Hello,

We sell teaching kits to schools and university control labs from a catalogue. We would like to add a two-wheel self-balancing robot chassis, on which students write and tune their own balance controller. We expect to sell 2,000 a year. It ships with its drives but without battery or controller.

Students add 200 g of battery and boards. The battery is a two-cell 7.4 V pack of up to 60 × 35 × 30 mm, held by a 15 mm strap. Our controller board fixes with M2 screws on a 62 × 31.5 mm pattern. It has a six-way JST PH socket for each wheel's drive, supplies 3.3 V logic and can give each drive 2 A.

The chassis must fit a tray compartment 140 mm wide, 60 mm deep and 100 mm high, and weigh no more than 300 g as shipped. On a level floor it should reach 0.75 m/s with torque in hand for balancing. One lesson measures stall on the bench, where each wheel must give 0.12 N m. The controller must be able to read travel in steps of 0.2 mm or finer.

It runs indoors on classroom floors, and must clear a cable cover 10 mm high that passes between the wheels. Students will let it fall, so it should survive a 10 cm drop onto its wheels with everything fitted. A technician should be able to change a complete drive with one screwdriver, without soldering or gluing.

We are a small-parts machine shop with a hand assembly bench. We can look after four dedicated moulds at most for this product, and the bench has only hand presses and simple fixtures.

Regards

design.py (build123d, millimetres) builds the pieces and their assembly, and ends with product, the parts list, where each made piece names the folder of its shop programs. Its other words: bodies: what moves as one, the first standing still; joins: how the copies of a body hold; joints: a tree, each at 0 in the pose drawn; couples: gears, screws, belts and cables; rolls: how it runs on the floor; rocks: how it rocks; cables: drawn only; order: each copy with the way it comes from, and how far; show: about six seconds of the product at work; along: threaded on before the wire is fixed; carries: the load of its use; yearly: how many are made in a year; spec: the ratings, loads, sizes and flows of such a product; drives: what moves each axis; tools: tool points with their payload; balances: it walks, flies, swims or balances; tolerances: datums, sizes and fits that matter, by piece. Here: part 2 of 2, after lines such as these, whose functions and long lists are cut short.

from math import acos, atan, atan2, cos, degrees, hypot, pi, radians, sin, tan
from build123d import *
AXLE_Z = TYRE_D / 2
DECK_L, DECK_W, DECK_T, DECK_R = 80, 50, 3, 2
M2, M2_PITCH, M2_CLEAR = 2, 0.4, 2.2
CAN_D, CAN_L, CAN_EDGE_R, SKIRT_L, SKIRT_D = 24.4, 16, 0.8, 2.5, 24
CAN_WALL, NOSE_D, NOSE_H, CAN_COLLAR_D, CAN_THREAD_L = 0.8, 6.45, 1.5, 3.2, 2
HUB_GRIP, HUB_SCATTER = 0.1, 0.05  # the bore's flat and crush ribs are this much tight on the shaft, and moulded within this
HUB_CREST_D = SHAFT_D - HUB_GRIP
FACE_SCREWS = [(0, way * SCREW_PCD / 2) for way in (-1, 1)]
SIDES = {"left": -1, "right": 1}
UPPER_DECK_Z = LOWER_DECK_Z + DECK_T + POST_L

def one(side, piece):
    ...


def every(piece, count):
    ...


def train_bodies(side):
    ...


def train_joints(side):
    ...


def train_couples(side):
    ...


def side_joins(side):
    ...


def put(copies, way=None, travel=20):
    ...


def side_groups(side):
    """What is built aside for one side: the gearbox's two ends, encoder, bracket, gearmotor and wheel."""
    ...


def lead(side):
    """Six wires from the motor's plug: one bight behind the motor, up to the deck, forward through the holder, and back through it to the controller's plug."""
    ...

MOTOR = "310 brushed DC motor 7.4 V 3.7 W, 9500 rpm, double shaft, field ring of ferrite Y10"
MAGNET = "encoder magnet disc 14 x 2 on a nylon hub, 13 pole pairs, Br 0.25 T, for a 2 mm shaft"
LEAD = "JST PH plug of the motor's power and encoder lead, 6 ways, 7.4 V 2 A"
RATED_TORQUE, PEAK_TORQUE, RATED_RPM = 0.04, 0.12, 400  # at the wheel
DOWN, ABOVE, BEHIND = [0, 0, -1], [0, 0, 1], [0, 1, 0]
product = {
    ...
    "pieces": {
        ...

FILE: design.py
        "Face screw": {"bought": "ISO7045 M2.5x6", "finish": "blackened steel"},
        "Motor screw": {"bought": "ISO7045 M2x4"},
        "Tie screw": {"bought": "ISO10642 M2x14"},
        "Thrust washer": {"bought": "shim washer DIN 988 4 x 8 x 0.5", "material": "steel", "finish": "steel", "grams": 0.15},
        "Shaft clip": {"bought": "DIN6799 3.2"},
        "Output bush": {"bought": "oil-filled sintered bronze flanged bush 4 x 6 x 6, flange 8 x 1", "material": "sintered bronze", "finish": "bronze", "grams": 0.8},
        "Motor can": {"bought": MOTOR, "material": "steel", "finish": "#e4e6ea nickel", "grams": 7.7,
                      "threads": [{"male": False, "d": M2, "pitch": M2_PITCH, "from": [x, y, CAN_L], "to": [x, y, CAN_L - CAN_THREAD_L]} for x, y in FACE_SCREWS]},
        "Brush cap": {"bought": MOTOR, "material": "PA6", "finish": "black plastic", "grams": 0.9},
        "Brush": {"bought": MOTOR, "material": "phosphor bronze", "finish": "tin", "grams": 0.06},
        "Field magnet": {"bought": MOTOR, "material": "ferrite", "finish": "dark grey plastic", "grams": 7.2},
        "Rotor bush": {"bought": MOTOR, "material": "sintered bronze", "finish": "bronze", "grams": 0.2},
        "Rotor": {"bought": MOTOR, "material": "steel", "finish": "steel", "grams": 4},
        "Coil": {"bought": MOTOR, "material": "copper", "finish": "copper", "grams": 0.7},
        "Commutator": {"bought": MOTOR, "material": "copper", "finish": "copper", "grams": 0.2},
        "Varistor ring": {"bought": MOTOR, "material": "ceramic", "finish": "grey plastic", "grams": 0.1},
        "Magnet disc": {"bought": MAGNET, "material": "bonded ferrite", "finish": "#4a4a48 plastic", "grams": 1.05},
        "Disc hub": {"bought": MAGNET, "material": "PA6", "finish": "black plastic", "grams": 0.05},
        "Hall latch": {"bought": "Hall latch DRV5013AD TO-92S 3.3 V, open collector, switches at 5 mT or less", "material": "epoxy", "finish": "black plastic", "grams": 0.1},
        "Socket": {"bought": "JST S6B-PH-SM4-TB socket, 6 ways, 2 A", "material": "PA6", "finish": "#f1eedf plastic", "grams": 0.5},
        "Motor plug": {"bought": LEAD, "material": "PA6", "finish": "white plastic", "grams": 0.5},
        "Controller plug": {"bought": LEAD, "material": "PA6", "finish": "white plastic", "grams": 0.5},
        "Lead holder": {"bought": "self-adhesive flat-cable holder 20 x 8", "material": "PA6", "finish": "black plastic", "grams": 0.3},
    },
    "bodies": {"frame": ["Deck-1"], **train_bodies("left"), **train_bodies("right")},
    "joins": [join for side in SIDES for join in side_joins(side)],
    "joints": [joint for side in SIDES for joint in train_joints(side)],
    "couples": [couple for side in SIDES for couple in train_couples(side)],
    # The motor gives 2.8 mN m at its rated 0.5 A and 9 mN m stalled at 1.4 A; four meshes give 19.45:1 and pass 73% of it.
    "drives": [{"joint": f"{side} wheel", "by": [one(side, "Motor can"), one(side, "Rotor")], "rated": RATED_TORQUE, "peak": PEAK_TORQUE, "speed": 6 * RATED_RPM, "brake": False} for side in SIDES],
    "balances": True,
    "rolls": {"along": [0, -1, 0], "wheels": [[f"{side} wheel", one(side, "Tyre")] for side in SIDES]},
    "rocks": {"axis": [1, 0, 0], "centre": [0, 0, AXLE_Z], "range": [-40, 40]},
    "tools": [{"on": "Deck-2", "at": [0, 0, UPPER_DECK_Z + DECK_T], "payload_kg": 0.2}],
    # The chassis is sold without battery and controller. The user's board feeds each side through one lead:
    #   motor rail, 7.4 V from two lithium cells, 0.5 A rated and 1.4 A stalled: an H-bridge, red and white wires (ways 1 and 6), the two brushes; plugs and tracks bear 2 A;
    #   encoder rail, 3.3 V, 12 mA: blue and black wires (ways 2 and 5), both Hall latches and the power lamp;
    #   channels A and B, pulled up by 10 k: green and yellow wires (ways 3 and 4), a timer's encoder inputs.
    # There is no brake; the battery switch and the bridges' enable line on that board stop both drives. Fuse and cell protection belong to the user's pack.
    "cables": [wire for side in SIDES for wire in lead(side)],
    "order": [
        *[group for side in SIDES for group in side_groups(side)],
        put(["Deck-1"]), put(every("Post", 4), ABOVE), put(every("Bottom screw", 4), DOWN), put(every("Lead holder", 2), DOWN),
        *[put([f"@{side} gearmotor"], DOWN, 40) for side in SIDES],
        put(every("Bracket screw", 4), ABOVE, 50),
        put(every("Motor plug", 2), BEHIND),
        put(every("Controller plug", 2), BEHIND),
        *[put([f"@{side} wheel"], [way, 0, 0]) for side, way in SIDES.items()],  # each gearbox is held while its wheel is pushed on
        put(["Deck-2"], ABOVE), put(every("Top screw", 4), ABOVE),
    ],
    "show": [
        {"move": {"rock": 22}, "seconds": 0.6},
        {"move": {"roll": 180, "rock": -20}, "seconds": 1.9},
        {"move": {"roll": -20, "rock": 10}, "seconds": 1.9},
        {"move": {"roll": 8, "rock": -4}, "seconds": 0.9},
        {"move": {"roll": 0, "rock": 0}, "seconds": 0.7},
    ],
    "tolerances": {"Rim": {"features": [{"at": [HUB_CREST_D / 2, 0, 0], "size": [-HUB_SCATTER, HUB_SCATTER]}]}},  # over the crush ribs
    "carries": [{"on": ["Deck-2"], "newtons": 2}],  # battery and boards
    "spec": {
        "size": [123, 50, 91],
        "grams": 265,
        "volts": 7.4,
        "loads": [{"joint": f"{side} wheel", "newton_metres": PEAK_TORQUE} for side in SIDES],
    },
}
